**Product: motorised walking crab building kit**

**Who and why**
- Children from about 6, who build an animal and then watch it walk.
- The buyer is a toy brand supplying large retail chains that review its range every year. It wants to follow up with other animals, so pieces should be reusable.
- 100,000 kits a year.

**What it must do**
- Walk sideways on a smooth floor at 0.9 m a minute or more, body level, feet lifting at least 5 mm.
- Stand still wherever it is switched off.
- Survive a child holding its legs while it runs.
- Have claws that turn inward by hand through at least 90° and stay put.
- Show its working gears.
- Offer at least eight free pin holes high on the body for the child's own additions.

**Limits**
- Within 125 x 125 x 80 mm at any point of the step.
- At most 120 g with its cell.
- At most 75 pieces, the ready-built power unit counting as one.
- Built by hand; no joint needs more than 30 N.
- One 1.5 V household cell, 0.45 W while walking, 90 minutes per cell.
- The cell is changed on the built crab, without exposing gears or wiring.
- Indoor use, in dry and humid rooms.

**Must fit the common 8 mm brick system**
- Pin holes 4.9 mm, with counterbores 6.2 x 0.8 mm.
- Studs 4.8 x 1.7 mm; plates 3.2 mm high.
- Cross axles 4.7 mm across, ribs 1.85 mm.
- Gears of module 1.

**Standards**
- EN 71-1 and EN 62115. The cell is reachable only with a tool, and the closure leaves no loose screw.

**Maker**
- A plastics moulding shop with a hand assembly bench.
- Its moulds have straight pulls and side slides, but no unscrewing cores.
- Wiring is soldered by hand and needs open access.

# The design

**What the brief comes down to**

The heaviest regular job is lifting the crab. At the 120 g limit and a lift of 8 mm, that takes 0.12 x 9.81 x 8 = 9.4 mN m at the crank axle before friction. The roughest job is a child's hand on the legs. The piece count and the 125 mm square rule out most leg mechanisms.

**Walking**

1. **Two rigid leg frames on cranks.** Eight linkage legs with three links and four pins each would take 56 pieces. Here eight plain legs need 16 pins. Four legs are fixed to the body; four hang on two long beams, each carried by two equal cranks. The beams stay level and every outer foot moves on the same circle.

2. **A throw of one pitch, 8 mm.** Half a pitch would lift only 4 mm. Each turn carries the crab 2 x 8 = 16 mm, so 0.9 m a minute needs 56 turns.

3. **All four cranks point the same way.** The outer feet then lift the whole crab, set it forward and put it down on its inner feet. With the rear cranks half a turn round, it would tip by atan(8/64) = 7° about the inner feet of the far side. The stepping feet would carry only 20/64 of the weight and skid.

4. **Five 8 mm layers a side.** From the box outward come inner legs, inner beam, gears, outer legs with cranks, and long beam: 111.8 mm over both sides. Outer legs outside the long beams would add two layers and reach 127.8 mm. Sharing a layer leaves 1.8 mm between crank and leg at the closest point, on the rear frame.

5. **Thirteen-hole long beams.** They are 103.4 mm long and staggered by 8 mm, so 111.4 mm in all. Fifteen holes would give 127.4 mm.

**Keeping the cranks in step**

6. **One axle through the box drives both sides.** Two motors, one a side, would drift out of step. On each side a 24-tooth gear drives its twin through an 8-tooth idler. The outer centres are 32 mm apart, and both cranks turn the same way at the same speed. An undriven second crank could reverse at dead centre.

7. **Crank and axle share a gear's hub.** Each enters 3.85 mm from its own side. A shoulder on the crank stops it half way.

**Power from one small cell**

8. **AAA rather than AA.** An AA cell is 50.5 mm long. In the box's 53.4 mm of room it would leave 2.9 mm for contacts, spring and switch.

9. **A 130-size motor and 104:1.** A worm on 24 teeth, then 9 to 39 teeth, gives 24 x 39 / 9 = 104. Unloaded, 8,500 / 104 = 82 turns a minute; I estimate 68 while walking, or 1.1 m a minute. Spur gears alone would need three stages of 4.7:1 and would not hold the legs. The worm's lead is 0.1 of its pitch circumference, so it holds if friction exceeds about 0.09.

10. **Torque.** At rated load the axle gets 0.5 x 104 x 0.35 = 18 mN m. Friction in pins and gears may raise the lifting torque to about that figure, so the reserve is what lies between rated load and the slip of the clutch below.

11. **A slip clutch on the axle.** Four fingers of the output gear sit in the axle's flutes and should ride out at about 28 mN m. Stall is about 1.4 x 104 x 0.35 = 51 mN m. At slip the last mesh carries 28 / 7.8 = 3.6 N, roughly 25 MPa in the small nylon tooth with all of it at the tip.

12. **Electrics.** A 2 A slide switch and a resettable fuse (holds 0.5 A, trips at 1 A) sit in the plus lead. The fuse is for a short or a jam inside the gearbox, which the clutch cannot relieve. At 1.2 V a jam draws only 1.25 x 1.2 / 1.5 = 1 A and may not trip it; a lower trip current must be worked out. The plus contact lies behind keepers that a reversed cell's flat end cannot pass.

**A box that shows its gears but keeps them shut**

13. **Three clear shells.** Base, tray and cover are polycarbonate, clear and tough enough for snapped pins and screws. The gears lie in open seats in the base, and the tray caps them. The cell has its own bay in the tray.

14. **A separate cell door.** Two hooks and one captive M2 screw in a brass insert hold it. It opens behind the face, with the legs on.

**Pieces for small hands**

15. **Beams and legs in ABS, pins and large gears in acetal.** ABS holds size and colour. Acetal slides dry and springs back. Running shanks are 4.7 mm in 4.9 mm holes.

16. **Nylon idlers and cluster gear against acetal.** Nylon swells in humid air. The idler's cross hole is therefore moulded tighter and conditioned before packing, and the cluster has end play.

17. **Upper beams.** Each has seven holes, two of them used, leaving ten free.

18. **Claws on friction hinges.** One pair of hinge halves serves both sides, with the halves swapped.

**Making, at 100,000 kits a year**
- Beams, legs, plates: ABS, moulded with 0.5° draft. Pockets from both faces of beams and legs leave a 1.2 mm web.
- Pins, cranks, axle, large gears, worm, output gear: moulded acetal. Slides core the hollow pins. The worm parts along its axis, so it needs no unscrewing core.
- Idlers, cluster gear: moulded PA6.
- Box shells and door: moulded PC; slides form the side holes.
- Contacts: stamped brass, nickel plated. Spring: coiled steel, nickel plated.
- Bought: motor, switch, fuse, cell, 1.5 x 20 gear pin, four 1.7 x 14 tapping screws, M2 screw and insert, leads.

**Assembly and service**
1. At the works, press the worm on the motor. Lay motor and gears in the greased base.
2. Fit insert, contacts, fuse and switch to the tray. Lower it with the motor's two leads up through its slots.
3. Solder all three leads from above; none passes the gears. Screw the cover down, fit cell and door.
4. The child pushes the axle through from the front, then adds spacer pins, upper beams and inner frames.
5. Idlers, gears and cranks follow, all cranks pointing one way; then the long frames, face and claws.
6. To change the cell, undo one screw. The gearbox stays shut.

**Check against the brief**
- Volume: suits moulding and stamping; tool capacity is to be confirmed.
- Size: met. 111.4 long, 113 wide with a claw pointing straight ahead, 68.6 high at full lift.
- Mass: about 100 g estimated; to be weighed.
- Pieces: met, 66 and the cell.
- Speed: 1.1 m a minute estimated on a fresh cell; to be tested. Missed below about 1.5 x (56 + 14) / 82 = 1.3 V, early in the cell's life: it needs a faster motor or a lower reduction, and less friction too, as either draws more current.
- Lift and level body: 8 mm nominal. I expect about 6 at the worst corner and a lean of 1 to 2° once the play is taken up; to be tested. The buyer has yet to say if that is level.
- Standing still when off: expected from the worm; to be tested.
- Held legs: the clutch should slip first; its torque is to be tested.
- Claws: met, 110° each, with the other claw swung out first. Their friction is to be tested.
- Visible gears and ten free holes: met.
- Joint force: 20 to 25 N for each pin or gear, estimated. A leg's two pins, a long beam's two cranks and a long plate's studs must be pressed home one after the other to stay under 30 N; to be tested. Pulling out a short pin end takes about 35 N, over the limit: its lip must be made gentler.
- Power: not shown. 1.5 V x 0.3 A = 0.45 W leaves no margin on a guessed current, and rated load takes 0.5 A; to be measured. If it is over, friction must come down.
- Running time: about 0.6 Ah / 0.3 A = 2 h, but much of it too slow; to be tested.
- Cell change: met.
- Humid rooms: the nylon fits allow for room air only. In damp air 0.01 / 1.85 = 0.5% more swelling frees the idler; it needs a tighter hole or a stop on its axle. To be tested.
- Brick system: met by the nominal sizes, so the pieces suit other animals; grip to be tested on moulded samples.
- Standards: to be tested. The door needs a tool and keeps its screw. The open outer gears may nip a finger, and need a guard if they do.

**Weak spots still open**
- A gear fitted one tooth off, or a crank turned round, jams or spoils the walk. The instructions must show both clearly.
- The left-hand cranks overhang a single beam and lean with its play.
- Lifting may use all of the motor's rated torque, so a tired cell will slow the crab below 0.9 m a minute.
- The worm's tip runs fast against polycarbonate; its wear needs a life test.

design.py (build123d, millimetres) builds the pieces and their assembly, and ends with product, the parts list, where each made piece names the folder of its shop programs. Its other words: bodies: what moves as one, the first standing still; joins: how the copies of a body hold; joints: a tree, each at 0 in the pose drawn; after: joints that move first; holds_by: the pair that keeps a setting, or hand, or load; flexible: thin and springy; stops: copies that meet at the end of a range; loops: pins that close a linkage; couples: gears, screws, belts and cables; cables: drawn only; order: each copy with the way it comes from, and how far; show: about six seconds of the product at work; yearly: how many are made in a year; spec: the ratings, loads, sizes and flows of such a product; turn: leaves its place by turning; drives: what moves each axis. Part 1 of 2:

FILE: design.py
"""Robotic crab: a 67-piece walking kit of Technic-type bricks round a clear power box."""
import math

from build123d import *


# ---- the brick system
PITCH = 8.0
PLAY = 0.1  # every brick stands this far inside its cell
BRICK_W = PITCH - 2 * PLAY
DRAFT = 0.5
SLOPE = math.tan(math.radians(DRAFT))
SHUT_OFF = 3  # lean of a window's edge where the halves of its mould meet
SHUT_SLOPE = math.tan(math.radians(SHUT_OFF))
LEAD_IN = 0.3
HOLE_D = 4.9  # Technic pin hole
CBORE_D, CBORE_H = 6.2, 0.8  # Technic counterbore
CLUTCH = 0.03  # a stud is so much wider than the pocket that grips it along four lines: about 9 N; tools for bricks hold 0.01
STUD_D, STUD_H = 4.8 + CLUTCH, 1.7  # standard brick stud
STUD_BORE = 2.8
DIMPLE_D, DIMPLE_H = 1.4, 0.25  # sinks the gate's scar in a stud
AXLE_D, AXLE_W = 4.7, 1.85  # Technic cross axle, 0.2 loose in a pin hole
CROSS_D = 4.8  # Technic cross hole: clear of the axle's tips, it grips only the flanks
GEAR_GRIP, PINION_GRIP = 0.02, 0.01  # by which it is narrower than the axle's ribs: about 20 N pushes either home
NYLON_SWELL = 0.007  # in room air; the pinion's cross hole is moulded so much narrower, and grips once it is conditioned
CROSS_FILLET = 0.4
AXLE_COLLAR_H = 1.0

# ---- beams and legs
BEAM_H = 7.4
POCKET_R, POCKET_W, POCKET_L, POCKET_FILLET, BEAM_WEB = 3.7, 5.4, 5.0, 0.25, 1.2
LEG_FILLET = 0.4
LONG_HOLES, INNER_HOLES, UPPER_HOLES, LEG_HOLES = 13, 10, 7, 4

# ---- pins
PIN_D, PIVOT_D = 4.8, 4.7  # fixed and running shanks
PIN_BORE = 3.1
PIN_L, SHORT_L = 7.9, 4.1  # from the middle of the collar
COLLAR_D, COLLAR_H = 5.9, 0.7
COLLAR_FLAT = 2.45  # from the axis: sinks the gate's scar of a leg pin
LIP_H = 0.95
LIP_D, LIP_ENTRY = 5.5, 40  # of a long end: about 25 N puts it in, 30 N takes it out
SHORT_LIP_D, SHORT_ENTRY = 5.2, 25  # of a short end, whose arms are stiffer: about 20 N in, 35 N out
BEAD_D = HOLE_D + 0.25  # of a split peg that grips inside a hole
SLIT_W, SLIT_L, SHORT_SLIT_L = 1.0, 6.6, 5.4
SPACER_D, SPACER_SLIT_W = 7.4, 2.2  # the short end's wide slit keeps its arms soft
STUB_L = PITCH / 2 - 0.05  # crank and axle share the hub of a gear

# ---- cranks and outer gears
# All four cranks point the same way: the outer feet lift the whole crab and carry it on by two throws a turn, without slip.
THROW = PITCH
FRAME_X = {-1: -THROW, 1: PITCH - THROW}  # middles of the long beams: the front one hangs by holes 5 and 9, the rear by 4 and 8
CRANK_WEB = PITCH / 2 - 2 * PLAY
CRANK_MIDDLE = -PITCH / 4
CRANK_STUB = PITCH + STUB_L
CRANK_CORE_D = 2.6
SHOULDER_D, SHOULDER_H = 5.0, 0.8  # stops the stub half way into the gear
MODULE, ROOT_FILLET = 1.0, 0.3  # the fillet in modules
GEAR_TEETH, GEAR_TIP_R, GEAR_ROOT_R, GEAR_TOOTH = 24, 12.8, 10.6, 1.3
GEAR_FACE, GEAR_TIP_FACE, GEAR_WEB = 4.6, 2.6, 1.4
GEAR_BEVEL_R, GEAR_RIM_R, GEAR_HUB_R = 11.2, 8.8, 4.5
WINDOW_R, SPOKE_W = (2.6, 3.6), 1.2  # four windows core the hub out, and let the jaws of its cross hole spring
GEAR_RIBS, GEAR_RIB_W, GEAR_RIB_H, RIB_ANGLE = 4, 0.9, 3.6, 45
RIB_PAD_R, RIB_PAD_D, RIB_PAD_H = 7.0, 1.6, 2.0  # a round pad on one rib
GEAR_TURNS = {(-1, -1): 180, (-1, 1): 90, (1, -1): 0, (1, 1): 0}  # a gear goes on in any of four ways
PINION_TEETH, PINION_TIP_R, PINION_ROOT_R, PINION_TOOTH = 8, 5.0, 3.0, 1.55
PINION_FACE, PINION_HUB_D = 4.8, 5.9
CRANK_X = MODULE * (GEAR_TEETH + PINION_TEETH) / 2

# ---- plates
PLATE_H, PLATE_TOP, PLATE_WALL, PLATE_PIN_D = 3.2, 1.1, 1.5, 3.2
# Under the long plate one tapered pin grips in a hollow stud; the others leave room for the scatter of the pitch
GRIP_PIN_D, SLIP_PIN_D = STUD_BORE + 2 * CLUTCH, STUD_BORE - 0.5
EDGE_R = 0.15
EYE_TUBE_D = 6.6  # grips its stud all round: about 25 N
KNUCKLE_R, KNUCKLE_GAP, KNUCKLE_WALL = 2.5, 0.15, 0.7
# The lower knuckle is a slit ring. It opens for the bead of the pin, and then springs against its shank: about 2 N mm
HINGE_HOLE_D, HINGE_GRIP, HINGE_SLIT_W = 3.2, 0.06, 1.0
HINGE_BEAD_D, HINGE_TIP_D, HINGE_BEAD_Z, HINGE_SEAT_D, HINGE_SEAT_H = 3.5, 3.1, 0.4, 3.7, 0.55
LEFT_ARM, RIGHT_ARM = 19, -45  # swing of the hinge plates
LEFT_CLAW, RIGHT_CLAW = 177, -25  # heading of the orange plates

# ---- power box; heights from its underside, x and y from its middle
BOX_STUDS = 7, 4
BOX_L, BOX_W = (n * PITCH - 2 * PLAY for n in BOX_STUDS)
BASE_H, DECK, COVER_H = 22.4, 1.2, 8.4
COVER_Z = BASE_H + DECK
BOX_H = COVER_Z + COVER_H
WALL, RIB, BOX_R, SHELL_R = 1.2, 1.2, 1.6, 0.3
ROOM_X, ROOM_Y = BOX_L / 2 - WALL, BOX_W / 2 - WALL
OUTPUT_X, OUTPUT_Z = 12.0, 13.6
SOCKET_X = -12.0
PEG_X, PEG_Z = (-20.0, -12.0), 28.0
SOCKET_D, SOCKET_DEPTH = 7.4, 3.1
SCREW_INSET = 3.0
SCREW_X, SCREW_Y = BOX_L / 2 - SCREW_INSET, BOX_W / 2 - SCREW_INSET
POST_D, COVER_POST_D, PILOT_D, PILOT_H, CLEAR_D = 3.8, 4.4, 1.5, 7.0, 2.0  # for 1.7 mm tapping screws
POST_CORE_D, POST_CORE_H = 2.2, 14.0
HEAD_BORE_D, HEAD_BORE_H = 3.5, 1.5
SCREW_D, SCREW_L, SCREW_HEAD_D, SCREW_HEAD_H = 1.7, 14.0, 3.2, 1.4
LOCATOR_W, LOCATOR_H, END_LOCATOR_Y, END_LOCATOR_L = 1.0, 1.0, -7.7, 5.0  # the tray's locating lips
END_RIB_Y, END_RIB_H, FRONT_RIB_X, FRONT_RIB_H = (-4.0, 2.0), 21.0, -21.0, 16.0  # upright ribs inside the left end and the front
RIB_SUNK = 0.2  # a tall rib starts so far inside its wall, and stays joined to it up to its top
ROOT_R, CORNER_R = WALL / 2, 1.0  # inside corners of the tray: at the feet of its walls, and upright
FIT = 0.05  # a small step or overlap

# ---- 130 motor, lying along x
MOTOR_D, MOTOR_FLATS, MOTOR_L, MOTOR_CAP = 20.1, 15.1, 25.0, 5.0
MOTOR_BOSS_D, MOTOR_BOSS_H, MOTOR_TAIL_D, MOTOR_TAIL_H, MOTOR_TABS, MOTOR_TAB_Y = 6.1, 1.6, 10.0, 2.0, 3.0, 6.6
SHAFT_D, SHAFT_L, SHAFT_FLAT, SHAFT_FLAT_L = 2.0, 9.5, 0.75, 7.5  # the flat is measured from the axis
MOTOR_X, MOTOR_Y, MOTOR_Z = 8.0, -2.0, 8.9
CRADLE_X, CRADLE_H, STOP_W, STOP_H, PAD_W = (-6.0, 2.0), 8.0, 10.0, 10.0, 12.0  # ribs round it
TAIL_STOP_W, TAIL_STOP_H, END_PLAY = 15.0, 7.0, 0.2

# ---- reduction 104:1. Lifting the crab takes up to 18 mN m at the drive axle
FINE = 0.4  # module
WORM_PITCH_R, WORM_TIP_R, WORM_ROOT_R, WORM_GAP = 2.0, 2.35, 1.5, 0.66
WORM_LEAD = math.pi * FINE
WORM_X = MOTOR_X + 2.2  # its open end
WORM_NECK_D, WORM_NECK_L, WORM_TURNS = 3.8, 7.7, 5
WORM_L = WORM_NECK_L + WORM_TURNS * WORM_LEAD
WORM_BAND_Z, WORM_BAND_H = 5.7, 1.2  # a band round the neck takes the gate, in the free room between drive axle and worm wheel
WORM_BORE_D, WORM_BORE_L, WORM_CORE_D, WORM_CORE_L = 1.95, 7.4, 1.3, 12.0
JOURNAL_D, JOURNAL_L, JOURNAL_PLAY, BEARING_W = 2.0, 2.2, 0.15, 4.6  # the journal's tip takes the thrust
WHEEL_TEETH, WHEEL_TIP_R, WHEEL_ROOT_R, WHEEL_TOOTH, WHEEL_FACE = 24, 5.15, 4.25, 0.54, 2.4
SMALL_TEETH, SMALL_TIP_R, SMALL_ROOT_R, SMALL_TOOTH = 9, 2.3, 1.4, 0.68
FINAL_TEETH, FINAL_TIP_R, FINAL_ROOT_R, FINAL_TOOTH = 39, 8.05, 7.1, 0.47
FINAL_Y, FINAL_FACE = 9.3, 2.0  # its inner face
# The output gear runs on its own hub in two seats of the base, capped by the tray, whether the drive axle is in or not
FINAL_HUB_D, FINAL_HUB_L, FINAL_NECK_L = 6.7, 4.6, 1.3
FINAL_SEAT_D = FINAL_HUB_D + JOURNAL_PLAY
SEAT_DROP, CAP_W = 1.2, 3.0  # the inner seat and its cap end so far from the axis; the width of the other caps
# Slip clutch: four fingers of the output gear lie with a detent in the flutes of the drive axle. They ride out
# above the walking load and below the motor's stall, and keep a hand's force off the fine teeth too.
SLIP_TORQUE = 0.028  # N m
FINGER_BORE, FINGER_L, FINGER_SLIT_W, DETENT_L, DETENT_LIFT = 4.85, 6.6, 1.2, 1.2, 0.33  # the slit's width at its root
FINAL_BORE_L = FINAL_HUB_L + FINAL_NECK_L + FINGER_L - DETENT_L
FINAL_BORE = FINGER_BORE + 2 * FINAL_BORE_L * SLOPE
FINAL_GATE_R = (FINAL_BORE + FINAL_HUB_D) / 4
GATE_SINK_D, GATE_SINK_H = 1.6, 0.5  # a pocket in the end of its hub keeps the gate's scar under the thrust face
GEAR_PIN_D, GEAR_PIN_L, CLUSTER_BORE_D = 1.5, 20.0, 1.46
CLUSTER_Y = MOTOR_Y - WORM_TIP_R - LEAD_IN, FINAL_Y + FINAL_FACE  # the two ends of its room
CLUSTER_L = CLUSTER_Y[1] - CLUSTER_Y[0] - END_PLAY  # it stays free between its pillars as the nylon swells
RELIEF_W, RELIEF_DEPTH, RELIEF_Z = 3.8, 0.15, 11.0  # a channel in the end wall clears the worm wheel's tips
CLUSTER_HUB_D = 3.8
CLUSTER_Z = MOTOR_Z + WORM_PITCH_R + FINE * WHEEL_TEETH / 2
FINAL_CENTRES = FINE * (SMALL_TEETH + FINAL_TEETH) / 2 - FIT  # the teeth push both shafts apart, into their play
FINAL_ANGLE = math.degrees(math.asin((CLUSTER_Z - OUTPUT_Z) / FINAL_CENTRES))
CLUSTER_X = OUTPUT_X + FINAL_CENTRES * math.cos(math.radians(FINAL_ANGLE))
PILLAR_Y = CLUSTER_Y[0] - PLAY - RIB / 2, CLUSTER_Y[1] + PLAY + RIB / 2
PILLAR_H = CLUSTER_Z + (GEAR_PIN_D + JOURNAL_PLAY) / 2
STOP_T, STOP_PAD = 1.4, 1.2  # ribs that keep the gear pin from walking out
RATIO = WHEEL_TEETH * FINAL_TEETH / SMALL_TEETH

# ---- closed bay for one IEC R03 (AAA) cell, plus end to the right
CELL_D, CELL_L, CELL_NUB_D, CELL_NUB_H = 10.3, 44.3, 3.7, 1.2
BAY_D, BAY_Z, TROUGH_WALL = 10.7, 25.55, 1.0  # the largest such cell is 10.5 x 44.5
CELL_Y, CELL_Z = PITCH / 2, BAY_Z - (BAY_D - CELL_D) / 2
CEILING_Z = BOX_H - WALL
CONTACT_T, CONTACT_R, CONTACT_W, CONTACT_H = 0.3, 0.3, 8.4, 6.0
CONTACT_X = -22.0, ROOM_X - PLAY - CONTACT_T  # the faces of the minus and the plus contact
# The boss stands 0.4 behind the keepers: the shortest pip (0.8) reaches it, the flat end of a reversed cell doesn't
BOSS_D, BOSS_H, BOSS_Z = 2.0, 0.6, 2.2
KEEPER_T, KEEPER_GAP, BACK_W = 1.0, 6.4, 4.6
PIP_ROOM_D = 5.5  # clears the widest pip (3.8) of the thinnest cell (9.5) as that lies in the trough
FOOT_W, FOOT_SLOT = 2.4, 0.6
TAG_L, TAG_H, TAG_HOLE_X, TAG_HOLE_D = 8.4, 2.4, 7.2, 1.5  # the solder tag lies outside the bay
BAY_X = CONTACT_X[0] + KEEPER_T, CONTACT_X[1] - KEEPER_T
WELL_X, WELL_Y = (-3.4, 19.4), -7.9  # room for the door's screw, and for a finger beside the cell
SPRING_D, SPRING_WIRE, SPRING_COILS, SPRING_FREE = 4.2, 0.35, 3, 6.5
SPRING_FITTED = CONTACT_X[1] - BOSS_H - CELL_L - CONTACT_X[0]

# ---- cell door in the cover, behind the face: two hooks and one captive screw in a brass insert
DOOR_X, LUG_X, LUG_Y = (BAY_X[0], ROOM_X), (-PITCH / 2, 2.5 * PITCH), -PITCH  # its opening
LEDGE_W, LEDGE_H = 0.8, 1.1
DOOR_RIB_Y, DOOR_RIB_H = 4.2, 1.2
HOOK_X, HOOK_W, HOOK_L, HOOK_T, HOOK_ROOM = (-13.0, 18.0), 5.0, 1.2, 1.2, 0.4
LATCH_X, LATCH_Y, LATCH_Z, LATCH_POST = 0.0, -4.5, 26.8, 6.0
INSERT_D, INSERT_L = 3.0, 3.0
DOOR_SCREW_D, DOOR_SCREW_PITCH, DOOR_SCREW_L, NECK_D, NECK_L, DOOR_HEAD_D, DOOR_HEAD_H = 2.0, 0.4, 6.0, 1.4, 3.5, 3.5, 1.3
WEB_HOLE_D, WEB_T = 1.7, 0.9  # the screw's thread stays behind this web
DOOR_BOSS_D, DOOR_FOOT_D, DOOR_BORE_D = 5.8, 4.5, 2.3
DOOR_SEAT_Z = BOX_H - DOOR_HEAD_H - PLAY

# ---- slide switch in the left end
SWITCH_L, SWITCH_W, SWITCH_H = 10.0, 5.0, 4.5
LEVER_L, LEVER_W, LEVER_T, SWITCH_TRAVEL = 3.0, 2.0, 1.5, 2.0
SWITCH_PINS, SWITCH_PIN_L, SWITCH_PIN_T, SEAT_H, SEAT_T = 2.5, 3.2, 0.4, 2.7, 1.6
SWITCH_X, SWITCH_Y, SWITCH_Z = -ROOM_X + 2 * PLAY + SWITCH_H, -5.55, COVER_Z + SWITCH_W / 2
NOTCH_W, NOTCH_H = LEVER_W + SWITCH_TRAVEL + 1, (SWITCH_W + LEVER_T + 1) / 2
SWITCH_RIB_Y = 3.4  # from its middle: the cover's two ribs that hold it down, clear of the corner post
PANEL_W, PANEL_DEPTH, PANEL_R = 10.0, 0.25, 1.0  # shallow recess round the lever

# ---- resettable fuse and leads
FUSE_D, FUSE_T, FUSE_WIRE, FUSE_PITCH, FUSE_LEGS, FUSE_CUP_H = 6.9, 2.8, 0.5, 5.1, (12.0, 5.5), 1.4
FUSE_X, FUSE_Y, FUSE_Z = -8.9, SWITCH_Y - FUSE_PITCH / 2, SWITCH_Z - (SWITCH_PIN_T + FUSE_WIRE) / 2
LEAD_D, LEAD_SLOT, LEAD_SLOT_X, LEAD_SLOT_Y = 0.9, (4.4, 2.8), -17.8, 12.2  # 0.08 mm2 stranded copper

# ---- where things stand in the crab
AXLE_Z = (LEG_HOLES - 1) * PITCH + BEAM_H / 2
BOX_X, BOX_Z = CRANK_X - OUTPUT_X, AXLE_Z - OUTPUT_Z
TOP_Z = BOX_Z + BOX_H
INNER_LEG_Y, INNER_Y, GEAR_Y, OUTER_LEG_Y, LONG_Y = ((BOX_STUDS[1] / 2 + k + 0.5) * PITCH for k in range(5))
INNER_REACH, LONG_REACH = (INNER_HOLES - 1) * PITCH / 2, (LONG_HOLES - 1) * PITCH / 2
DRIVE_AXLE_L = 2 * (GEAR_Y - PITCH / 2 + STUB_L)
FACE_Y, FACE_STUDS = -1.5 * PITCH, 6
HINGE_X, HINGE_Y = (FACE_STUDS / 2 - 1) * PITCH, FACE_Y - 1.5 * PITCH
EYE_X = 1.5 * PITCH
SIDES = -1, 1  # front, rear
INNER_SLITS = {-1: (70, 70, 0, 0), 1: (-50, 50, 0, 0)}  # the leg pins go in at any angle
OUTER_SLITS = {-1: (0, -30, 0, 0), 1: (50, -50, 0, 0)}

UP = Align.CENTER, Align.CENTER, Align.MIN
DOWN = Align.CENTER, Align.CENTER, Align.MAX


def polar(radius, degrees):
    return radius * math.cos(math.radians(degrees)), radius * math.sin(math.radians(degrees))


def cross_section(across, rib):
    with BuildSketch() as cross:
        Rectangle(2 * across, rib)
        Rectangle(rib, 2 * across)
        fillet(cross.vertices().sort_by_distance((0, 0, 0))[:4], CROSS_FILLET + (AXLE_W - rib) / 2)
        Circle(across / 2, mode=Mode.INTERSECT)
    return cross.sketch


def cross_hole(grip, across=CROSS_D):
    """The room of a cross hole through one brick along z, centred, with a lead-in at each mouth."""
    with BuildPart() as hole:
        extrude(cross_section(across, AXLE_W - grip), BRICK_W / 2, both=True)
        for mouth in (Plane.XY, Plane.YX):
            with Locations(mouth.offset(BRICK_W / 2)):
                Cone(AXLE_W - LEAD_IN - FIT, AXLE_W - FIT, LEAD_IN, align=DOWN)
    return hole.part


def teeth_section(module, teeth, tip_r, root_r, tooth, first=0.0):
    """20 degree involute teeth, `tooth` thick on the pitch circle, the first one at `first` degrees."""
    pitch_r = module * teeth / 2
    base_r = pitch_r * math.cos(math.radians(20))

    def half(radius):
        unrolled = [math.tan(a) - a for a in (math.acos(base_r / pitch_r), math.acos(min(base_r / radius, 1)))]
        return math.degrees(tooth / 2 / pitch_r + unrolled[0] - unrolled[1])

    start_r = max(base_r, root_r)
    radii = [start_r + (tip_r - start_r) * (k / 4) ** 1.5 for k in range(5)]
    with BuildSketch() as section:
        with BuildLine():
            for k in range(teeth):
                middle, step = first + k * 360 / teeth, 360 / teeth
                for side in SIDES:
                    Spline([polar(r, middle + side * half(r)) for r in radii])
                    if root_r < start_r:
                        Line(polar(root_r, middle + side * half(root_r)), polar(start_r, middle + side * half(root_r)))
                RadiusArc(polar(tip_r, middle + half(tip_r)), polar(tip_r, middle - half(tip_r)), tip_r)
                RadiusArc(polar(root_r, middle + step - half(root_r)), polar(root_r, middle + half(root_r)), root_r)
        make_face()
        fillet(section.vertices().sort_by_distance((0, 0, 0))[:2 * teeth], ROOT_FILLET * module)
    return section.sketch


# ---------------------------------------------------------------- beams and legs
def liftarm(outline, holes, pin_holes):
    """A beam with its holes along z: counterbores, and a waisted pocket on each face between neighbours."""
    with BuildSketch() as pockets:
        for a, b in zip(holes, holes[1:]):
            with Locations(((a[0] + b[0]) / 2, (a[1] + b[1]) / 2)):
                Rectangle(POCKET_L, POCKET_W, rotation=0 if a[1] == b[1] else 90)
        with Locations(*holes):
            Circle(POCKET_R, mode=Mode.SUBTRACT)
        fillet(pockets.vertices(), POCKET_FILLET)
    with BuildPart() as arm:
        extrude(outline, BRICK_W / 2, taper=DRAFT)
        with Locations((0, 0, BRICK_W / 2)):
            add(extrude(pockets.sketch, -(BRICK_W - BEAM_WEB) / 2, taper=DRAFT, mode=Mode.PRIVATE), mode=Mode.SUBTRACT)
        with Locations(*pin_holes):
            Cone(HOLE_D / 2, HOLE_D / 2 + BRICK_W / 2 * SLOPE, BRICK_W / 2, align=UP, mode=Mode.SUBTRACT)
            with Locations((0, 0, BRICK_W / 2)):
                Cone(CBORE_D / 2 - 2 * CBORE_H * SLOPE, CBORE_D / 2, CBORE_H, align=DOWN, mode=Mode.SUBTRACT)
        mirror(about=Plane.XY)
    return arm.part


def beam(count):
    holes = [((k - (count - 1) / 2) * PITCH, 0) for k in range(count)]
    with BuildSketch() as outline:
        SlotCenterToCenter((count - 1) * PITCH, BEAM_H)
    return liftarm(outline.sketch, holes, holes)


def make_long_beam():
    return beam(LONG_HOLES)


def make_inner_beam():
    return beam(INNER_HOLES)


def make_upper_beam():
    return beam(UPPER_HOLES)


def make_leg():
    """L beam 2 x 4 round its corner hole; the foot has a cross hole."""
    drop = (LEG_HOLES - 1) * PITCH
    holes = [(PITCH, 0), *[(0, -k * PITCH) for k in range(LEG_HOLES)]]
    with BuildSketch() as outline:
        SlotCenterPoint((PITCH / 2, 0), (PITCH, 0), BEAM_H)
        SlotCenterPoint((0, -drop / 2), (0, -drop), BEAM_H)
        fillet(outline.vertices().sort_by_distance((BEAM_H / 2, -BEAM_H / 2, 0))[0], LEG_FILLET)
    with BuildPart() as leg:
        add(liftarm(outline.sketch, holes, holes[:-1]))
        for face in SIDES:
            mouth = Pos(0, -drop, face * BRICK_W / 2) * cross_section(CROSS_D - FIT, AXLE_W + FIT)
            extrude(mouth, BRICK_W / 2, (0, 0, -face), taper=DRAFT, mode=Mode.SUBTRACT)
    return leg.part


# ---------------------------------------------------------------- pins, axles and cranks, all along x
def pin_end(shank_d, length, lip_d=LIP_D, entry=LIP_ENTRY):
    """Collar, shank and lip from x = 0. The lip stands out only where the slit lets it give; it holds by a face at 45 degrees."""
    back = (lip_d - PIVOT_D) / 2
    crest = length - LIP_H + back
    with BuildSketch(Plane.YZ.offset(crest)) as lip:
        SlotOverall(lip_d, shank_d)
    with BuildPart() as end:
        extrude(lip.sketch, length - crest, taper=entry)
        extrude(lip.sketch, -back - FIT, taper=45)
        with Locations(Plane.YZ):
            Cylinder(COLLAR_D / 2, COLLAR_H, align=UP)
            Cylinder(shank_d / 2, crest, align=UP)
    return end.part


def pin_room(length, bore_from, slit_l=SLIT_L, slit_w=SLIT_W):
    """Bore and slit of a pin end."""
    with BuildPart() as room:
        with Locations(Plane.YZ.offset(bore_from)):
            Cylinder(PIN_BORE / 2, length - bore_from, align=UP)
        with BuildSketch():
            with Locations((length, 0)):
                SlotOverall(2 * slit_l, slit_w)
        extrude(amount=SPACER_D, both=True)
    return room.part


def axle_end(length):
    """Cross axle from x = 0, its tip chamfered."""
    with BuildPart() as axle:
        extrude(Plane.YZ * cross_section(AXLE_D, AXLE_W), length)
        with BuildSketch():
            Polygon((0, 0), (length, 0), (length, AXLE_D / 2 - LEAD_IN), (length - 2 * LEAD_IN, AXLE_D / 2 + LEAD_IN), (0, AXLE_D / 2 + LEAD_IN), align=None)
        revolve(axis=Axis.X, mode=Mode.INTERSECT)
    return axle.part


def make_pin():
    with BuildPart() as pin:
        add(pin_end(PIN_D, PIN_L))
        add(pin_room(PIN_L, 0), mode=Mode.SUBTRACT)
        mirror(about=Plane.YZ)
        with Locations((0, COLLAR_FLAT)):
            Box(2 * (COLLAR_H + PLAY), COLLAR_D, COLLAR_D, align=(Align.CENTER, Align.MIN, Align.CENTER), mode=Mode.SUBTRACT)
    return pin.part


def make_short_pin():
    """The +x end snaps into the box; the other, slit crosswise, springs against the hole of an upper beam."""
    peg = Location(Plane((0, 0, 0), x_dir=(-1, 0, 0), z_dir=(0, 1, 0)))
    with BuildPart() as pin:
        add([pin_end(PIN_D, SHORT_L, SHORT_LIP_D, SHORT_ENTRY), peg * pin_end(PIN_D, SHORT_L, BEAD_D, SHORT_ENTRY)])
        with Locations(Location(), peg):
            add(pin_room(SHORT_L, 0, SHORT_SLIT_L), mode=Mode.SUBTRACT)
    return pin.part


def make_spacer_pin():
    """Holds an inner beam (+x) one pitch off the box (-x)."""
    with BuildPart() as pin:
        Cylinder(SPACER_D / 2, BRICK_W, rotation=(0, 90, 0))
        chamfer(pin.edges().filter_by(GeomType.CIRCLE), LEAD_IN)
        Cylinder(COLLAR_D / 2, PITCH, rotation=(0, 90, 0))
        with Locations((PITCH / 2, 0, 0)):
            add(pin_end(PIN_D, PIN_L))
            add(pin_room(PIN_L, -PITCH / 2), mode=Mode.SUBTRACT)
        with Locations(Location((-PITCH / 2, 0, 0), (0, 0, 180))):
            add(pin_end(PIN_D, SHORT_L, SHORT_LIP_D, SHORT_ENTRY))
            add(pin_room(SHORT_L, -PITCH / 2, SHORT_SLIT_L, SPACER_SLIT_W), mode=Mode.SUBTRACT)
    return pin.part


def axle_pin(axle_length):
    """The +x end turns in a beam, the cross end carries a gear."""
    with BuildPart() as pin:
        add(pin_end(PIVOT_D, PIN_L))
        add(axle_end(axle_length), rotation=(0, 0, 180))
        add(pin_room(PIN_L, COLLAR_H), mode=Mode.SUBTRACT)
    return pin.part


def make_axle_pin():
    return axle_pin(PIN_L)


def make_stub_pin():
    return axle_pin(STUB_L)


def make_drive_axle():
    """Two collars lie in the counterbores of the box and of the front inner beam, and keep it centred."""
    with BuildPart() as axle:
        add(axle_end(DRIVE_AXLE_L / 2))
        mirror(about=Plane.YZ)
        with Locations(*[Plane.YZ.offset(i * (PITCH / 2 + CBORE_H - AXLE_COLLAR_H / 2) - INNER_LEG_Y) for i in SIDES]):
            Cylinder(COLLAR_D / 2, AXLE_COLLAR_H)
    return axle.part


def make_crank():
    """Cross stub toward -x on the axis, split pin toward +x at y = THROW; x = 0 is the face of the long beam's cell."""
    with BuildPart() as crank:
        with BuildSketch(Plane.YZ.offset(-PLAY)):
            with BuildLine():
                lean = math.degrees(math.acos((AXLE_D / 2 + PLAY - BEAM_H / 2) / THROW))
                small = [polar(AXLE_D / 2 + PLAY, a) for a in (lean, 180, -lean)]
                large = [(THROW + u, v) for u, v in (polar(BEAM_H / 2, a) for a in (-lean, 0, lean))]
                ThreePointArc(*small)
                Line(small[-1], large[0])
                ThreePointArc(*large)
                Line(large[-1], small[0])
            make_face()
        extrude(amount=-CRANK_WEB)
        with BuildSketch():
            with Locations((CRANK_MIDDLE, THROW / 2)):
                Rectangle(CRANK_WEB, 3 * THROW)
        extrude(amount=BEAM_H, both=True, taper=DRAFT, mode=Mode.INTERSECT)
        with Locations((CRANK_MIDDLE, 0, 0)):
            add(axle_end(CRANK_STUB + CRANK_MIDDLE), rotation=(0, 0, 180))
        with Locations(Plane.YZ.offset(-PITCH - PLAY)):
            Cylinder(SHOULDER_D / 2, SHOULDER_H, align=UP)
        with Locations(Plane.YZ.offset(CRANK_MIDDLE)):
            Cylinder(CRANK_CORE_D / 2, CRANK_WEB, align=UP, mode=Mode.SUBTRACT)
        with Locations((0, THROW, 0)):
            Cylinder(COLLAR_D / 2, COLLAR_H, rotation=(0, 90, 0))
            add(pin_end(PIVOT_D, PIN_L))
            add(pin_room(PIN_L, CRANK_MIDDLE), mode=Mode.SUBTRACT)
    return crank.part


# ---------------------------------------------------------------- outer gears
def make_gear():
    """24 teeth, bevelled on both faces; a dished web with four ribs each side; the cross hole lies between four jaws on spokes."""
    with BuildPart() as gear:
        extrude(teeth_section(MODULE, GEAR_TEETH, GEAR_TIP_R, GEAR_ROOT_R, GEAR_TOOTH), BRICK_W, both=True)
        with BuildSketch(Plane.XZ):
            with BuildLine():
                half = [(0, BRICK_W / 2), (GEAR_HUB_R - LEAD_IN, BRICK_W / 2), (GEAR_HUB_R, BRICK_W / 2 - LEAD_IN),
                        (GEAR_HUB_R + PLAY, GEAR_WEB / 2), (GEAR_RIM_R - PLAY, GEAR_WEB / 2),
                        (GEAR_RIM_R, GEAR_FACE / 2), (GEAR_BEVEL_R, GEAR_FACE / 2), (GEAR_TIP_R + PLAY, GEAR_TIP_FACE / 2)]
                Polyline(*half, *[(r, -z) for r, z in reversed(half)], close=True)
            make_face()
        revolve(axis=Axis.Z, mode=Mode.INTERSECT)
        with BuildSketch():
            with PolarLocations((GEAR_HUB_R + GEAR_RIM_R) / 2, GEAR_RIBS, RIB_ANGLE):
                Rectangle(GEAR_RIM_R - GEAR_HUB_R + 1, GEAR_RIB_W)
        extrude(amount=GEAR_RIB_H / 2, both=True)
        with Locations(polar(RIB_PAD_R, RIB_ANGLE)):
            Cylinder(RIB_PAD_D / 2, RIB_PAD_H, align=UP)
        with BuildSketch():
            Circle(WINDOW_R[1])
            Circle(WINDOW_R[0], mode=Mode.SUBTRACT)
            with PolarLocations(WINDOW_R[0], GEAR_RIBS, RIB_ANGLE):
                Rectangle(GEAR_HUB_R, SPOKE_W, mode=Mode.SUBTRACT)
        extrude(amount=BRICK_W / 2, both=True, mode=Mode.SUBTRACT)
        add(cross_hole(GEAR_GRIP, sum(WINDOW_R)), mode=Mode.SUBTRACT)
    return gear.part


def make_pinion():
    with BuildPart() as pinion:
        extrude(teeth_section(MODULE, PINION_TEETH, PINION_TIP_R, PINION_ROOT_R, PINION_TOOTH), PINION_FACE / 2, both=True)
        Cylinder(PINION_HUB_D / 2, BRICK_W)
        add(cross_hole(PINION_GRIP + NYLON_SWELL * AXLE_W), mode=Mode.SUBTRACT)
    return pinion.part


# ---------------------------------------------------------------- plates
def stud(bore=0.0):
    with BuildPart() as knob:
        Cylinder(STUD_D / 2, STUD_H, align=UP)
        fillet(knob.edges().group_by(Axis.Z)[-1], EDGE_R)
        if bore:
            Cylinder(bore / 2, STUD_H, align=UP, mode=Mode.SUBTRACT)
    return knob.part


def plate(count, pin_d=PLATE_PIN_D, pin_taper=0, pilot_d=0):
    """Plate 1 x count, centred, standing on z = 0; pilot_d makes its middle pin a thicker one."""
    length, depth = count * PITCH - 2 * PLAY, PLATE_H - PLATE_TOP
    with BuildPart() as brick:
        with BuildSketch():
            RectangleRounded(length, BRICK_W, 2 * EDGE_R)
        extrude(amount=PLATE_H, taper=DRAFT)
        fillet(brick.edges().group_by(Axis.Z)[-1], EDGE_R)
        Box(length - 2 * PLATE_WALL, BRICK_W - 2 * PLATE_WALL, depth, align=UP, mode=Mode.SUBTRACT)
        if count > 1:
            with BuildSketch(Plane.XY.offset(depth)):
                with GridLocations(PITCH, 0, count - 1, 1):
                    Circle(pin_d / 2)
                if pilot_d:
                    Circle(pilot_d / 2)
            extrude(amount=-depth, taper=pin_taper)
            chamfer([e for e in brick.edges().group_by(Axis.Z)[0] if e.is_closed], LEAD_IN if pilot_d else EDGE_R)
        with Locations((0, 0, PLATE_H)), GridLocations(PITCH, 0, count, 1):
            add(stud())
    return brick.part


def make_plate_1x6():
    """Stands half a stud off the grid, on five hollow studs of the box: its walls grip them, about 25 N.
    Only the middle pin is tight in its stud, and locates the plate; the other four have room in theirs."""
    return plate(FACE_STUDS, SLIP_PIN_D, 2 * DRAFT, GRIP_PIN_D)


def make_plate_1x4():
    return plate(4)


def make_plate_1x3():
    with BuildPart() as brick:
        add(plate(3))
        with Locations((0, 0, PLATE_H + STUD_H)):
            Cylinder(DIMPLE_D / 2, DIMPLE_H, align=DOWN, mode=Mode.SUBTRACT)
    return brick.part


def make_plate_1x2():
    return plate(2)


def make_plate_1x1():
    return plate(1)


def make_eye():
    """Round plate 1 x 1."""
    with BuildPart() as eye:
        with Locations((0, 0, PLATE_H)):
            Cylinder(BRICK_W / 2, PLATE_TOP, align=DOWN)
            fillet(eye.edges().group_by(Axis.Z)[-1], EDGE_R)
            add(stud())
        Cylinder(EYE_TUBE_D / 2, PLATE_H - PLATE_TOP, align=UP)
        Cylinder((STUD_D - CLUTCH) / 2, PLATE_H - PLATE_TOP, align=UP, mode=Mode.SUBTRACT)
        with Locations((0, 0, PLATE_H + STUD_H)):
            Cylinder(DIMPLE_D / 2, DIMPLE_H, align=DOWN, mode=Mode.SUBTRACT)
    return eye.part


def make_hinge_base():
    """Plate 1 x 2 with the lower knuckle, a slit ring, on its corner; the hinge's axis is z."""
    with BuildPart() as half:
        with Locations((PITCH, PITCH / 2)):
            add(plate(2))
        with BuildSketch():
            Circle(KNUCKLE_R + KNUCKLE_WALL)
            with Locations((PLATE_WALL, PLATE_WALL)):
                Rectangle(PITCH, PITCH, align=(Align.MIN, Align.MIN), mode=Mode.INTERSECT)
        extrude(amount=PLATE_H - PLATE_TOP)
        Cylinder(KNUCKLE_R, PLATE_H / 2, align=UP)
        with Locations((0, 0, PLATE_H / 2)):
            Cylinder(KNUCKLE_R + KNUCKLE_GAP, PLATE_H / 2, align=UP, mode=Mode.SUBTRACT)
            CounterSinkHole(HINGE_HOLE_D / 2, HINGE_HOLE_D / 2 + EDGE_R, PLATE_H / 2, 90)
        Cylinder(HINGE_SEAT_D / 2, HINGE_SEAT_H, align=UP, mode=Mode.SUBTRACT)
        with Locations(polar(KNUCKLE_R, 225)):
            Box(KNUCKLE_R, HINGE_SLIT_W, PLATE_H, rotation=(0, 0, 45), mode=Mode.SUBTRACT)
    return half.part


def make_hinge_top():
    """Plate 1 x 2 with the upper knuckle, whose beaded pin snaps through the lower one."""
    shank_r, bead_r = (HINGE_HOLE_D + HINGE_GRIP) / 2, HINGE_BEAD_D / 2
    with BuildPart() as half:
        with Locations((-PITCH, PITCH / 2)):
            add(plate(2))
        with Locations((0, 0, PLATE_H)):
            Cylinder(KNUCKLE_R, PLATE_H / 2, align=DOWN)
        Cylinder(KNUCKLE_R + KNUCKLE_GAP, PLATE_H / 2, align=UP, mode=Mode.SUBTRACT)
        with BuildSketch(Plane.XZ):
            Polygon((0, 0), (HINGE_TIP_D / 2, 0), (bead_r, HINGE_BEAD_Z), (shank_r, HINGE_BEAD_Z + bead_r - shank_r),
                    (shank_r, PLATE_H / 2), (0, PLATE_H / 2), align=None)
        revolve(axis=Axis.Z)
    return half.part


# ---------------------------------------------------------------- power box
def corners():
    return [(i * SCREW_X, j * SCREW_Y) for i in SIDES for j in SIDES]


def box_studs(on_door):
    """Places of the studs on the cover, or on its door; none stands on a screw."""
    grid = [(p.position.X, p.position.Y) for p in GridLocations(PITCH, PITCH, *BOX_STUDS).local_locations]
    free = [p for p in grid if all(math.dist(p, screw) > STUD_D for screw in (*corners(), (LATCH_X, LATCH_Y)))]
    opening = door_outline(0).face()
    return [p for p in free if opening.is_inside(p) == on_door]


def box_room(mouth, depth, post_d):
    """The room in a shell, from its open side: drafted, and clear of the four corner posts."""
    with BuildPart() as room:
        with BuildSketch(Plane.XY.offset(mouth)):
            Rectangle(2 * ROOM_X, 2 * ROOM_Y)
            with GridLocations(2 * SCREW_X + post_d, 2 * SCREW_Y + post_d, 2, 2):
                RectangleRounded(2 * post_d, 2 * post_d, post_d / 2, mode=Mode.SUBTRACT)
        extrude(amount=depth)
        draft(room.faces().filter_by(Axis.Z, reverse=True), Plane.XY.offset(mouth), math.copysign(DRAFT, depth))
        fillet(room.faces().sort_by(Axis.Z)[-1 if depth > 0 else 0].edges(), SHELL_R)
    return room.part


def side_holes(places):
    """Counterbored pin holes through both long walls."""
    with BuildPart() as holes:
        for x, z in places:
            with Locations(Plane.XZ.offset(BOX_W / 2)), Locations((x, z)):
                Cylinder(HOLE_D / 2, SOCKET_DEPTH + PLAY, align=DOWN)
                Cylinder(CBORE_D / 2, CBORE_H, align=DOWN)
        mirror(about=Plane.XZ)
    return holes.part


def rib(x0, x1, y0, y1, z0, z1):
    """A drafted rib that grows from z0 to z1."""
    with BuildPart() as wall:
        with BuildSketch(Plane.XY.offset(z0)):
            with Locations(((x0 + x1) / 2, (y0 + y1) / 2)):
                Rectangle(abs(x1 - x0), abs(y1 - y0))
        extrude(amount=z1 - z0, taper=DRAFT)
    return wall.part


def notch(width, length):
    """A round-bottomed notch along x, open upward, that widens with the draft."""
    flare = 4 * PITCH * SLOPE
    with BuildPart() as cut:
        with BuildSketch(Plane.YZ):
            Circle(width / 2)
            Polygon((-width / 2, 0), (width / 2, 0), (width / 2 + flare, PITCH), (-width / 2 - flare, PITCH), align=None)
        extrude(amount=length / 2, both=True)
    return cut.part


def motor_section(grow=0.0):
    with BuildSketch() as section:
        Circle(MOTOR_D / 2 + grow)
        Rectangle(2 * MOTOR_D, MOTOR_FLATS + 2 * grow, mode=Mode.INTERSECT)
    return section.sketch


def make_box_base():
    """Lower shell: cradles for the motor, bearings for worm, gear pin, output gear and drive axle, sockets for the spacer pins."""
    inside, foot = BOX_W / 2 - SOCKET_DEPTH, SOCKET_D / 2 + OUTPUT_Z * SLOPE
    worm_end, tail = WORM_X + WORM_L, MOTOR_X - MOTOR_L - END_PLAY
    pin_middle, pin_span = sum(CLUSTER_Y) / 2, GEAR_PIN_L + 2 * END_PLAY
    with BuildPart() as base:
        with BuildSketch(Plane.XY.offset(BASE_H)):
            RectangleRounded(BOX_L, BOX_W, BOX_R)
        extrude(amount=-BASE_H)
        draft(base.faces().filter_by(Axis.Z, reverse=True), Plane.XY.offset(BASE_H), -DRAFT)
        fillet(base.edges().group_by(Axis.Z)[0], SHELL_R)
        add(box_room(BASE_H, WALL - BASE_H, POST_D), mode=Mode.SUBTRACT)
        for x in (SOCKET_X, OUTPUT_X):
            with BuildSketch(Plane.XZ.offset(inside - 2 * PLAY)):
                with Locations((x, OUTPUT_Z)):
                    Circle(SOCKET_D / 2)
                Polygon((x - SOCKET_D / 2, OUTPUT_Z), (x - foot, WALL), (x + foot, WALL), (x + SOCKET_D / 2, OUTPUT_Z), align=None)
            boss = extrude(amount=SOCKET_DEPTH - WALL / 2, mode=Mode.PRIVATE) & rib(x - PITCH, x + PITCH, -inside + 2 * FIT, -BOX_W, WALL, BASE_H)
            add([boss, boss.mirror(Plane.XZ)])
        for y in END_RIB_Y:
            add(rib(-ROOM_X - RIB_SUNK, RIB - ROOM_X, y - RIB / 2, y + RIB / 2, WALL, END_RIB_H))
        add(rib(FRONT_RIB_X - RIB / 2, FRONT_RIB_X + RIB / 2, -ROOM_Y - RIB_SUNK, RIB - ROOM_Y, WALL, FRONT_RIB_H))
        add(rib(CLUSTER_X, ROOM_X + RELIEF_DEPTH, MOTOR_Y - RELIEF_W / 2, MOTOR_Y + RELIEF_W / 2, BASE_H, RELIEF_Z), mode=Mode.SUBTRACT)
        # seats of the output gear
        add(rib(MOTOR_X + PLAY, 2 * OUTPUT_X - MOTOR_X - PLAY, FINAL_Y - FINAL_NECK_L - PLAY, FINAL_Y - FIT, WALL, OUTPUT_Z - SEAT_DROP))
        add(rib(OUTPUT_X - FINAL_SEAT_D / 2 - SEAT_T, OUTPUT_X + FINAL_SEAT_D / 2 + SEAT_T, inside - 3 * PLAY, ROOM_Y + 2 * PLAY, WALL, OUTPUT_Z + SOCKET_D / 2 + PLAY))
        with Locations((OUTPUT_X, FINAL_Y, OUTPUT_Z)):
            add(notch(FINAL_SEAT_D, 2 * (FINAL_HUB_L + PLAY)), rotation=(0, 0, 90), mode=Mode.SUBTRACT)
        with BuildPart():  # motor cradles and end stops
            for x in CRADLE_X:
                add(rib(x - RIB / 2, x + RIB / 2, -ROOM_Y - FIT, ROOM_Y + FIT, WALL, CRADLE_H))
            extrude(Plane.YZ * Pos(MOTOR_Y, MOTOR_Z + PLAY) * motor_section(PLAY), MOTOR_L, both=True, mode=Mode.SUBTRACT)
            for x, width, height, boss_d in ((MOTOR_X, STOP_W, STOP_H, MOTOR_BOSS_D), (tail - RIB, TAIL_STOP_W, TAIL_STOP_H, MOTOR_TAIL_D)):
                add(rib(x, x + RIB, MOTOR_Y - width / 2, MOTOR_Y + width / 2, WALL, height))
                with Locations((x, MOTOR_Y, MOTOR_Z)):
                    add(notch(boss_d + 2 * PLAY, 4 * RIB), mode=Mode.SUBTRACT)
        with BuildPart():  # worm bearing, joined to the front pillar
            add(rib(worm_end + 2 * END_PLAY, ROOM_X + FIT, PILLAR_Y[0], MOTOR_Y + BEARING_W / 2, WALL, STOP_H))
            with Locations((worm_end, MOTOR_Y, MOTOR_Z)):
                add(notch(JOURNAL_D + JOURNAL_PLAY, 2 * (JOURNAL_L + END_PLAY)), mode=Mode.SUBTRACT)
        with BuildPart():  # pillars of the gear pin, with a rib across each of its ends
            for y in PILLAR_Y:
                add(rib(CLUSTER_X - SMALL_TIP_R, ROOM_X + RIB_SUNK, y - RIB / 2 - PLAY, y + RIB / 2 + PLAY, WALL, PILLAR_H))
            for y, end in ((ROOM_Y + RIB_SUNK, ROOM_Y - STOP_PAD), (PILLAR_Y[0], pin_middle - pin_span / 2 - RIB)):
                add(rib(CLUSTER_X - STOP_T / 2, CLUSTER_X + STOP_T / 2, y, end, WALL, PILLAR_H))
            with Locations((CLUSTER_X, pin_middle, CLUSTER_Z)):
                add(notch(GEAR_PIN_D + JOURNAL_PLAY, pin_span), rotation=(0, 0, 90), mode=Mode.SUBTRACT)
        add(side_holes([(SOCKET_X, OUTPUT_Z), (OUTPUT_X, OUTPUT_Z)]), mode=Mode.SUBTRACT)
        with Locations(*[(x, y, BASE_H) for x, y in corners()]):
            Cone(PILOT_D / 2 - PILOT_H * SLOPE, PILOT_D / 2, PILOT_H, align=DOWN, mode=Mode.SUBTRACT)
            Cone(PILOT_D / 2 - LEAD_IN, PILOT_D / 2 + LEAD_IN, 2 * LEAD_IN, align=DOWN, mode=Mode.SUBTRACT)
        with Locations(*corners()):
            Cone(POST_CORE_D / 2, POST_CORE_D / 2 - POST_CORE_H * SLOPE, POST_CORE_H, align=UP, mode=Mode.SUBTRACT)
    return base.part


def bay_outline(x0, x1, half_width, side_x, side_y):
    """Plan of the cell's bay, or of its door: a strip along the cell with a side piece toward the front."""
    rear, front = CELL_Y + half_width, CELL_Y - half_width
    with BuildSketch() as plan:
        Polygon((x0, rear), (x0, front), (side_x[0], front), (side_x[0], side_y), (side_x[1], side_y), (side_x[1], front), (x1, front), (x1, rear), align=None)
    return plan.sketch


def door_outline(gap):
    return bay_outline(DOOR_X[0] + gap, DOOR_X[1] - gap, BAY_D / 2 - gap, (LUG_X[0] + gap, LUG_X[1] - gap), LUG_Y + gap)


def feet(part, z):
    """Edges round the feet of all that grows from the level face at height z."""
    face = part.faces().filter_by(Plane.XY).filter_by_position(Axis.Z, z - FIT, z + FIT)[0]
    return ShapeList(e for wire in face.inner_wires() for e in wire.edges())

def make_box_tray():
    """Deck between the shells, its underside at z = 0: shuts the gearbox, holds motor and gears down, and carries the cell's bay and the wiring."""
    bay_z, top, axis_z, post_z = (z - BASE_H for z in (BAY_Z, CEILING_Z, OUTPUT_Z, LATCH_Z))
    with BuildPart() as tray:
        with BuildSketch():
            RectangleRounded(BOX_L, BOX_W, BOX_R)
        extrude(amount=DECK)
        # under the deck: ribs on the motor's upper flat, caps of the gear pin and of the output gear, the trough
        for x in CRADLE_X:
            add(rib(x - RIB / 2, x + RIB / 2, MOTOR_Y - PAD_W / 2, MOTOR_Y + PAD_W / 2, 0, MOTOR_Z + MOTOR_FLATS / 2 - BASE_H))
        for y in PILLAR_Y:
            add(rib(CLUSTER_X - CAP_W / 2, CLUSTER_X + CAP_W / 2, y - RIB / 2, y + RIB / 2, 0, PILLAR_H - BASE_H))
        for width, y, drop in ((2 * (OUTPUT_X - MOTOR_X - PLAY), FINAL_Y - PLAY, SEAT_DROP), (CAP_W, FINAL_Y + FINAL_HUB_L, FINAL_SEAT_D / 2)):
            add(rib(OUTPUT_X - width / 2, OUTPUT_X + width / 2, y - RIB, y, 0, axis_z + drop))
        fillet([e for e in feet(tray, 0) if e.length > 2 * RIB], ROOT_R)
        with BuildSketch(Plane.YZ.offset(CONTACT_X[0])) as trough:
            with Locations((CELL_Y, bay_z)):
                Circle(BAY_D / 2 + TROUGH_WALL)
            Rectangle(BOX_W, PITCH, align=(Align.CENTER, Align.MAX), mode=Mode.INTERSECT)
            Rectangle(2 * ROOM_Y, DECK, align=(Align.CENTER, Align.MIN))
            fillet(trough.vertices().sort_by_distance((CELL_Y, 0, 0))[:2], ROOT_R)
        extrude(amount=CONTACT_X[1] - CONTACT_X[0])
        with Locations((OUTPUT_X, FINAL_Y, axis_z)):
            Cylinder(FINAL_SEAT_D / 2 + FIT, 2 * FINAL_NECK_L + RIB, rotation=(90, 0, 0), mode=Mode.SUBTRACT)
        # the bay's walls, up to the cover, with the finger well and the post of the door's screw
        with BuildPart() as walls:
            with BuildSketch(Plane.XY.offset(DECK)) as plan:
                add(bay_outline(*CONTACT_X, BAY_D / 2 + WALL, (WELL_X[0] - WALL, WELL_X[1] + WALL), WELL_Y - WALL))
                fillet(plan.vertices().group_by(Axis.Y)[1].sort_by(Axis.X)[1:-1], CORNER_R)
                fillet(plan.vertices().group_by(Axis.Y)[0], CORNER_R + WALL)
            extrude(amount=top - DECK)
            draft(walls.faces().filter_by(Axis.Z, reverse=True), Plane.XY.offset(DECK), DRAFT)
        fillet(feet(tray, DECK).filter_by_position(Axis.X, CONTACT_X[0] + FIT, CONTACT_X[1] - FIT), ROOT_R)  # the contacts lie flat on its ends
        with Locations((SCREW_X, CELL_Y + BAY_D / 2 + WALL, DECK)):  # and the cover's post flat on the deck beside it
            Box(COVER_POST_D + 2 * LEAD_IN, WALL, WALL, align=(Align.CENTER, Align.MIN, Align.MIN), mode=Mode.SUBTRACT)
        with BuildPart(mode=Mode.SUBTRACT) as well:
            add(rib(*WELL_X, WELL_Y, CELL_Y, top, DECK))
            fillet(well.edges().group_by(Axis.Z)[1], CORNER_R)
            fillet(well.edges().group_by(Axis.Z)[0], ROOT_R)
        add(rib(WELL_X[0] - PLAY, LATCH_X + LATCH_POST / 2, WELL_Y - PLAY, LATCH_Y + LATCH_POST / 2, DECK, post_z))
        with Locations((LATCH_X, LATCH_Y, post_z)):
            Cylinder(INSERT_D / 2, INSERT_L + LEAD_IN, align=DOWN, mode=Mode.SUBTRACT)
        add(Pos(0, CELL_Y, bay_z) * notch(BAY_D, BOX_L) & rib(*BAY_X, -BOX_W, BOX_W, top, bay_z - BAY_D), mode=Mode.SUBTRACT)
        for x in HOOK_X:
            add(rib(x - HOOK_W / 2 - LEAD_IN, x + HOOK_W / 2 + LEAD_IN, CELL_Y, ROOM_Y, top, top - HOOK_T - HOOK_ROOM), mode=Mode.SUBTRACT)
        # each contact stands behind two keepers with its foot in a slot; a rib backs the left one, the cover the right
        add(rib(-ROOM_X, ROOM_X, CELL_Y - KEEPER_GAP / 2, CELL_Y + KEEPER_GAP / 2, top, DECK), mode=Mode.SUBTRACT)
        with Locations((BAY_X[1], CELL_Y, bay_z)):
            add(notch(PIP_ROOM_D, 2 * KEEPER_T), mode=Mode.SUBTRACT)
        back = CONTACT_X[0] - CONTACT_T
        add(rib(back - SEAT_T, back, CELL_Y - BACK_W / 2, CELL_Y + BACK_W / 2, DECK, DECK + CONTACT_H))
        with Locations(*[(x + i * FOOT_SLOT / 2, CELL_Y, 0) for i, x in zip(SIDES, CONTACT_X)]):
            Box(FOOT_SLOT, FOOT_W + PLAY, top, align=UP, mode=Mode.SUBTRACT)
        with BuildPart() as lips:  # they locate both shells
            with BuildSketch(Plane.XY.offset(-LOCATOR_H)):
                with Locations(*[(PITCH, j * (ROOM_Y - PLAY - LOCATOR_W / 2)) for j in SIDES]):
                    Rectangle(3 * PITCH, LOCATOR_W)
                with Locations((ROOM_X - PLAY - LOCATOR_W / 2, END_LOCATOR_Y)):
                    Rectangle(LOCATOR_W, END_LOCATOR_L)
            extrude(amount=DECK + 2 * LOCATOR_H)
            tips = lips.edges().group_by(Axis.Z)[0] + lips.edges().group_by(Axis.Z)[-1]
            chamfer([e for e in tips if abs(e.center().Y) > ROOM_Y - LEAD_IN or e.center().X > ROOM_X - LEAD_IN], LEAD_IN)
        # seats of the switch and the fuse, and a way up for each of the motor's leads
        front, rear = (SWITCH_Y + j * (SWITCH_L / 2 + PLAY) for j in SIDES)
        add(rib(SWITCH_X, SWITCH_X + SEAT_T, front - KEEPER_T, front + RIB, DECK, DECK + SEAT_H))
        add(rib(2 * PLAY - ROOM_X, back - KEEPER_T, rear, rear + RIB, DECK, DECK + SEAT_H))
        with Locations((FUSE_X, FUSE_Y, DECK)):
            Cylinder(FUSE_D / 2 + PLAY + KEEPER_T, FUSE_CUP_H, align=UP)
        with Locations((FUSE_X, FUSE_Y, FUSE_Z - FUSE_T / 2 - BASE_H)):
            Cylinder(FUSE_D / 2 + PLAY, FUSE_T, align=UP, mode=Mode.SUBTRACT)
        with BuildSketch():
            with Locations(*[(LEAD_SLOT_X, j * LEAD_SLOT_Y) for j in SIDES]):
                RectangleRounded(*LEAD_SLOT, RIB)
            with Locations(*corners()):
                Circle(CLEAR_D / 2)
        extrude(amount=DECK + ROOT_R, mode=Mode.SUBTRACT)
    return tray.part


def lever_notch():
    """The room of the notch for the switch's lever; it widens toward the cover's rim."""
    with BuildPart() as cut:
        with BuildSketch():
            with Locations((-ROOM_X, SWITCH_Y)):
                Rectangle(4 * WALL, NOTCH_W + 2 * NOTCH_H * SHUT_SLOPE)
        extrude(amount=NOTCH_H, taper=SHUT_OFF)
    return cut.part


def make_box_cover():
    """Upper shell, its rim at z = 0: hollow studs, a screw in each corner, two sockets a side, a notch for the switch, an opening for the door."""
    peg_z, inside, ceiling = PEG_Z - COVER_Z, BOX_W / 2 - SOCKET_DEPTH, COVER_H - WALL
    with BuildPart() as cover:
        with BuildSketch():
            RectangleRounded(BOX_L, BOX_W, BOX_R)
        extrude(amount=COVER_H, taper=DRAFT)
        fillet(cover.edges().group_by(Axis.Z)[-1], SHELL_R)
        add(box_room(0, ceiling, COVER_POST_D), mode=Mode.SUBTRACT)
        with BuildSketch(Plane.XZ.offset(inside)):
            with Locations((sum(PEG_X) / 2, peg_z)):
                SlotCenterToCenter(PITCH, SOCKET_D)
            Polygon((PEG_X[0] - SOCKET_D / 2, peg_z), (PEG_X[1] + SOCKET_D / 2, peg_z), (PEG_X[1] + SOCKET_D / 2 + FIT, ceiling + LEAD_IN), (PEG_X[0] - SOCKET_D / 2, ceiling + LEAD_IN), align=None)
        boss = extrude(amount=SOCKET_DEPTH - WALL / 2, mode=Mode.PRIVATE) & rib(-BOX_L, BOX_L, -inside, -BOX_W, ceiling + LEAD_IN, 0)
        add([boss, boss.mirror(Plane.XZ)])
        add(side_holes([(x, peg_z) for x in PEG_X]), mode=Mode.SUBTRACT)
        for j in SIDES:  # two ribs keep the switch in its seat
            y = SWITCH_Y + j * SWITCH_RIB_Y
            add(rib(-ROOM_X - FIT, SWITCH_X, y - RIB / 2, y + RIB / 2, ceiling, SWITCH_W))
        add(lever_notch(), mode=Mode.SUBTRACT)
        with BuildSketch(Plane.YZ.offset(-BOX_L / 2)):
            with Locations((SWITCH_Y, SWITCH_W / 4)):
                RectangleRounded(PANEL_W, COVER_H, PANEL_R, align=(Align.CENTER, Align.MIN))
        add(extrude(amount=WALL, mode=Mode.PRIVATE) & rib(-BOX_L, PANEL_DEPTH - BOX_L / 2, -BOX_W, BOX_W, COVER_H, 0), mode=Mode.SUBTRACT)
        extrude(Plane.XY.offset(ceiling) * door_outline(0), WALL, mode=Mode.SUBTRACT)
        for x0, x1 in ((CONTACT_X[0] - RIB, DOOR_X[0] + LEDGE_W), (DOOR_X[1] - LEDGE_W, ROOM_X + FIT)):  # ledges bear the door and keep the contacts in
            add(rib(x0, x1, CELL_Y - KEEPER_GAP / 2 + PLAY, CELL_Y + KEEPER_GAP / 2 - PLAY, ceiling, ceiling - LEDGE_H))
        with Locations(*corners()):
            Cone(CLEAR_D / 2 + COVER_H * SLOPE, CLEAR_D / 2, COVER_H, align=UP, mode=Mode.SUBTRACT)
            with Locations((0, 0, COVER_H)):
                Cylinder(HEAD_BORE_D / 2, HEAD_BORE_H, align=DOWN, mode=Mode.SUBTRACT)
        with Locations(*[(x, y, COVER_H) for x, y in box_studs(False)]):
            add(stud(STUD_BORE))
    return cover.part


def make_cell_door():
    """Lies flush in the cover and carries on its studs."""
    seat, foot, rear = DOOR_SEAT_Z - CEILING_Z, LATCH_Z - CEILING_Z, CELL_Y + BAY_D / 2
    with BuildPart() as door:
        extrude(door_outline(PLAY), WALL)
        with Locations(*[(x, y, WALL) for x, y in box_studs(True)]):
            add(stud(STUD_BORE))
        for j in SIDES:
            y = CELL_Y + j * DOOR_RIB_Y
            add(rib(BAY_X[0] + RIB, BAY_X[1] - RIB, y - RIB / 2, y + RIB / 2, 0, -DOOR_RIB_H))
        for x in HOOK_X:
            add(rib(x - HOOK_W / 2, x + HOOK_W / 2, CELL_Y + DOOR_RIB_Y, rear + HOOK_L, 0, -HOOK_T))
        with Locations((LATCH_X, LATCH_Y, 0)):
            Cylinder(DOOR_BOSS_D / 2, WALL, align=DOWN)
        with Locations((LATCH_X, LATCH_Y, foot)):
            Cone(DOOR_FOOT_D / 2, DOOR_FOOT_D / 2 - 2 * foot * SLOPE, -foot, align=UP)
            Cone(DOOR_BORE_D / 2 + FIT, DOOR_BORE_D / 2, seat - WEB_T - foot, align=UP, mode=Mode.SUBTRACT)
        with Locations((LATCH_X, LATCH_Y, WALL)):
            CounterBoreHole(WEB_HOLE_D / 2, DOOR_HEAD_D / 2 + PLAY, WALL - seat, WALL - foot)
    return door.part


def make_worm():
    """Single right-hand start along z, pressed on the motor's shaft and driven by its flat."""
    flank = math.tan(math.radians(20))
    with BuildPart() as groove:
        with BuildLine():
            turn = Helix(WORM_LEAD, WORM_LEAD, WORM_PITCH_R)
        with BuildSketch(Plane.XZ):
            Polygon(*[(r, side * (WORM_GAP / 2 + (r - WORM_PITCH_R) * flank)) for r, side in
                      ((WORM_ROOT_R, -1), (WORM_TIP_R + PLAY, -1), (WORM_TIP_R + PLAY, 1), (WORM_ROOT_R, 1))], align=None)
        sweep(path=turn, is_frenet=True)
    with BuildPart() as worm:
        with Locations((0, 0, WORM_NECK_L)):
            Cylinder(WORM_TIP_R, WORM_TURNS * WORM_LEAD, rotation=(0, 0, 45), align=UP)
        for k in range(-1, WORM_TURNS + 1):
            with Locations((0, 0, WORM_NECK_L + k * WORM_LEAD)):
                add(groove.part, mode=Mode.SUBTRACT)
        Cylinder(WORM_NECK_D / 2, WORM_NECK_L, align=UP)
        with Locations((0, 0, WORM_BAND_Z)):
            Cylinder(WORM_TIP_R, WORM_BAND_H)
        with Locations((0, 0, WORM_L)):
            Cylinder(JOURNAL_D / 2, JOURNAL_L, align=UP)
        chamfer(worm.edges().group_by(Axis.Z)[-1], LEAD_IN)
        with BuildSketch():
            Circle(WORM_BORE_D / 2)
            with Locations((0, SHAFT_FLAT)):
                Rectangle(SHAFT_D, SHAFT_D, align=(Align.CENTER, Align.MIN), mode=Mode.SUBTRACT)
        extrude(amount=WORM_BORE_L, mode=Mode.SUBTRACT)
        Cone(WORM_BORE_D / 2 + EDGE_R, WORM_CORE_D / 2 - PLAY, 2 * LEAD_IN, align=UP, mode=Mode.SUBTRACT)
        Cone(WORM_CORE_D / 2, WORM_CORE_D / 2 - WORM_CORE_L * SLOPE, WORM_CORE_L, align=UP, mode=Mode.SUBTRACT)
    return worm.part
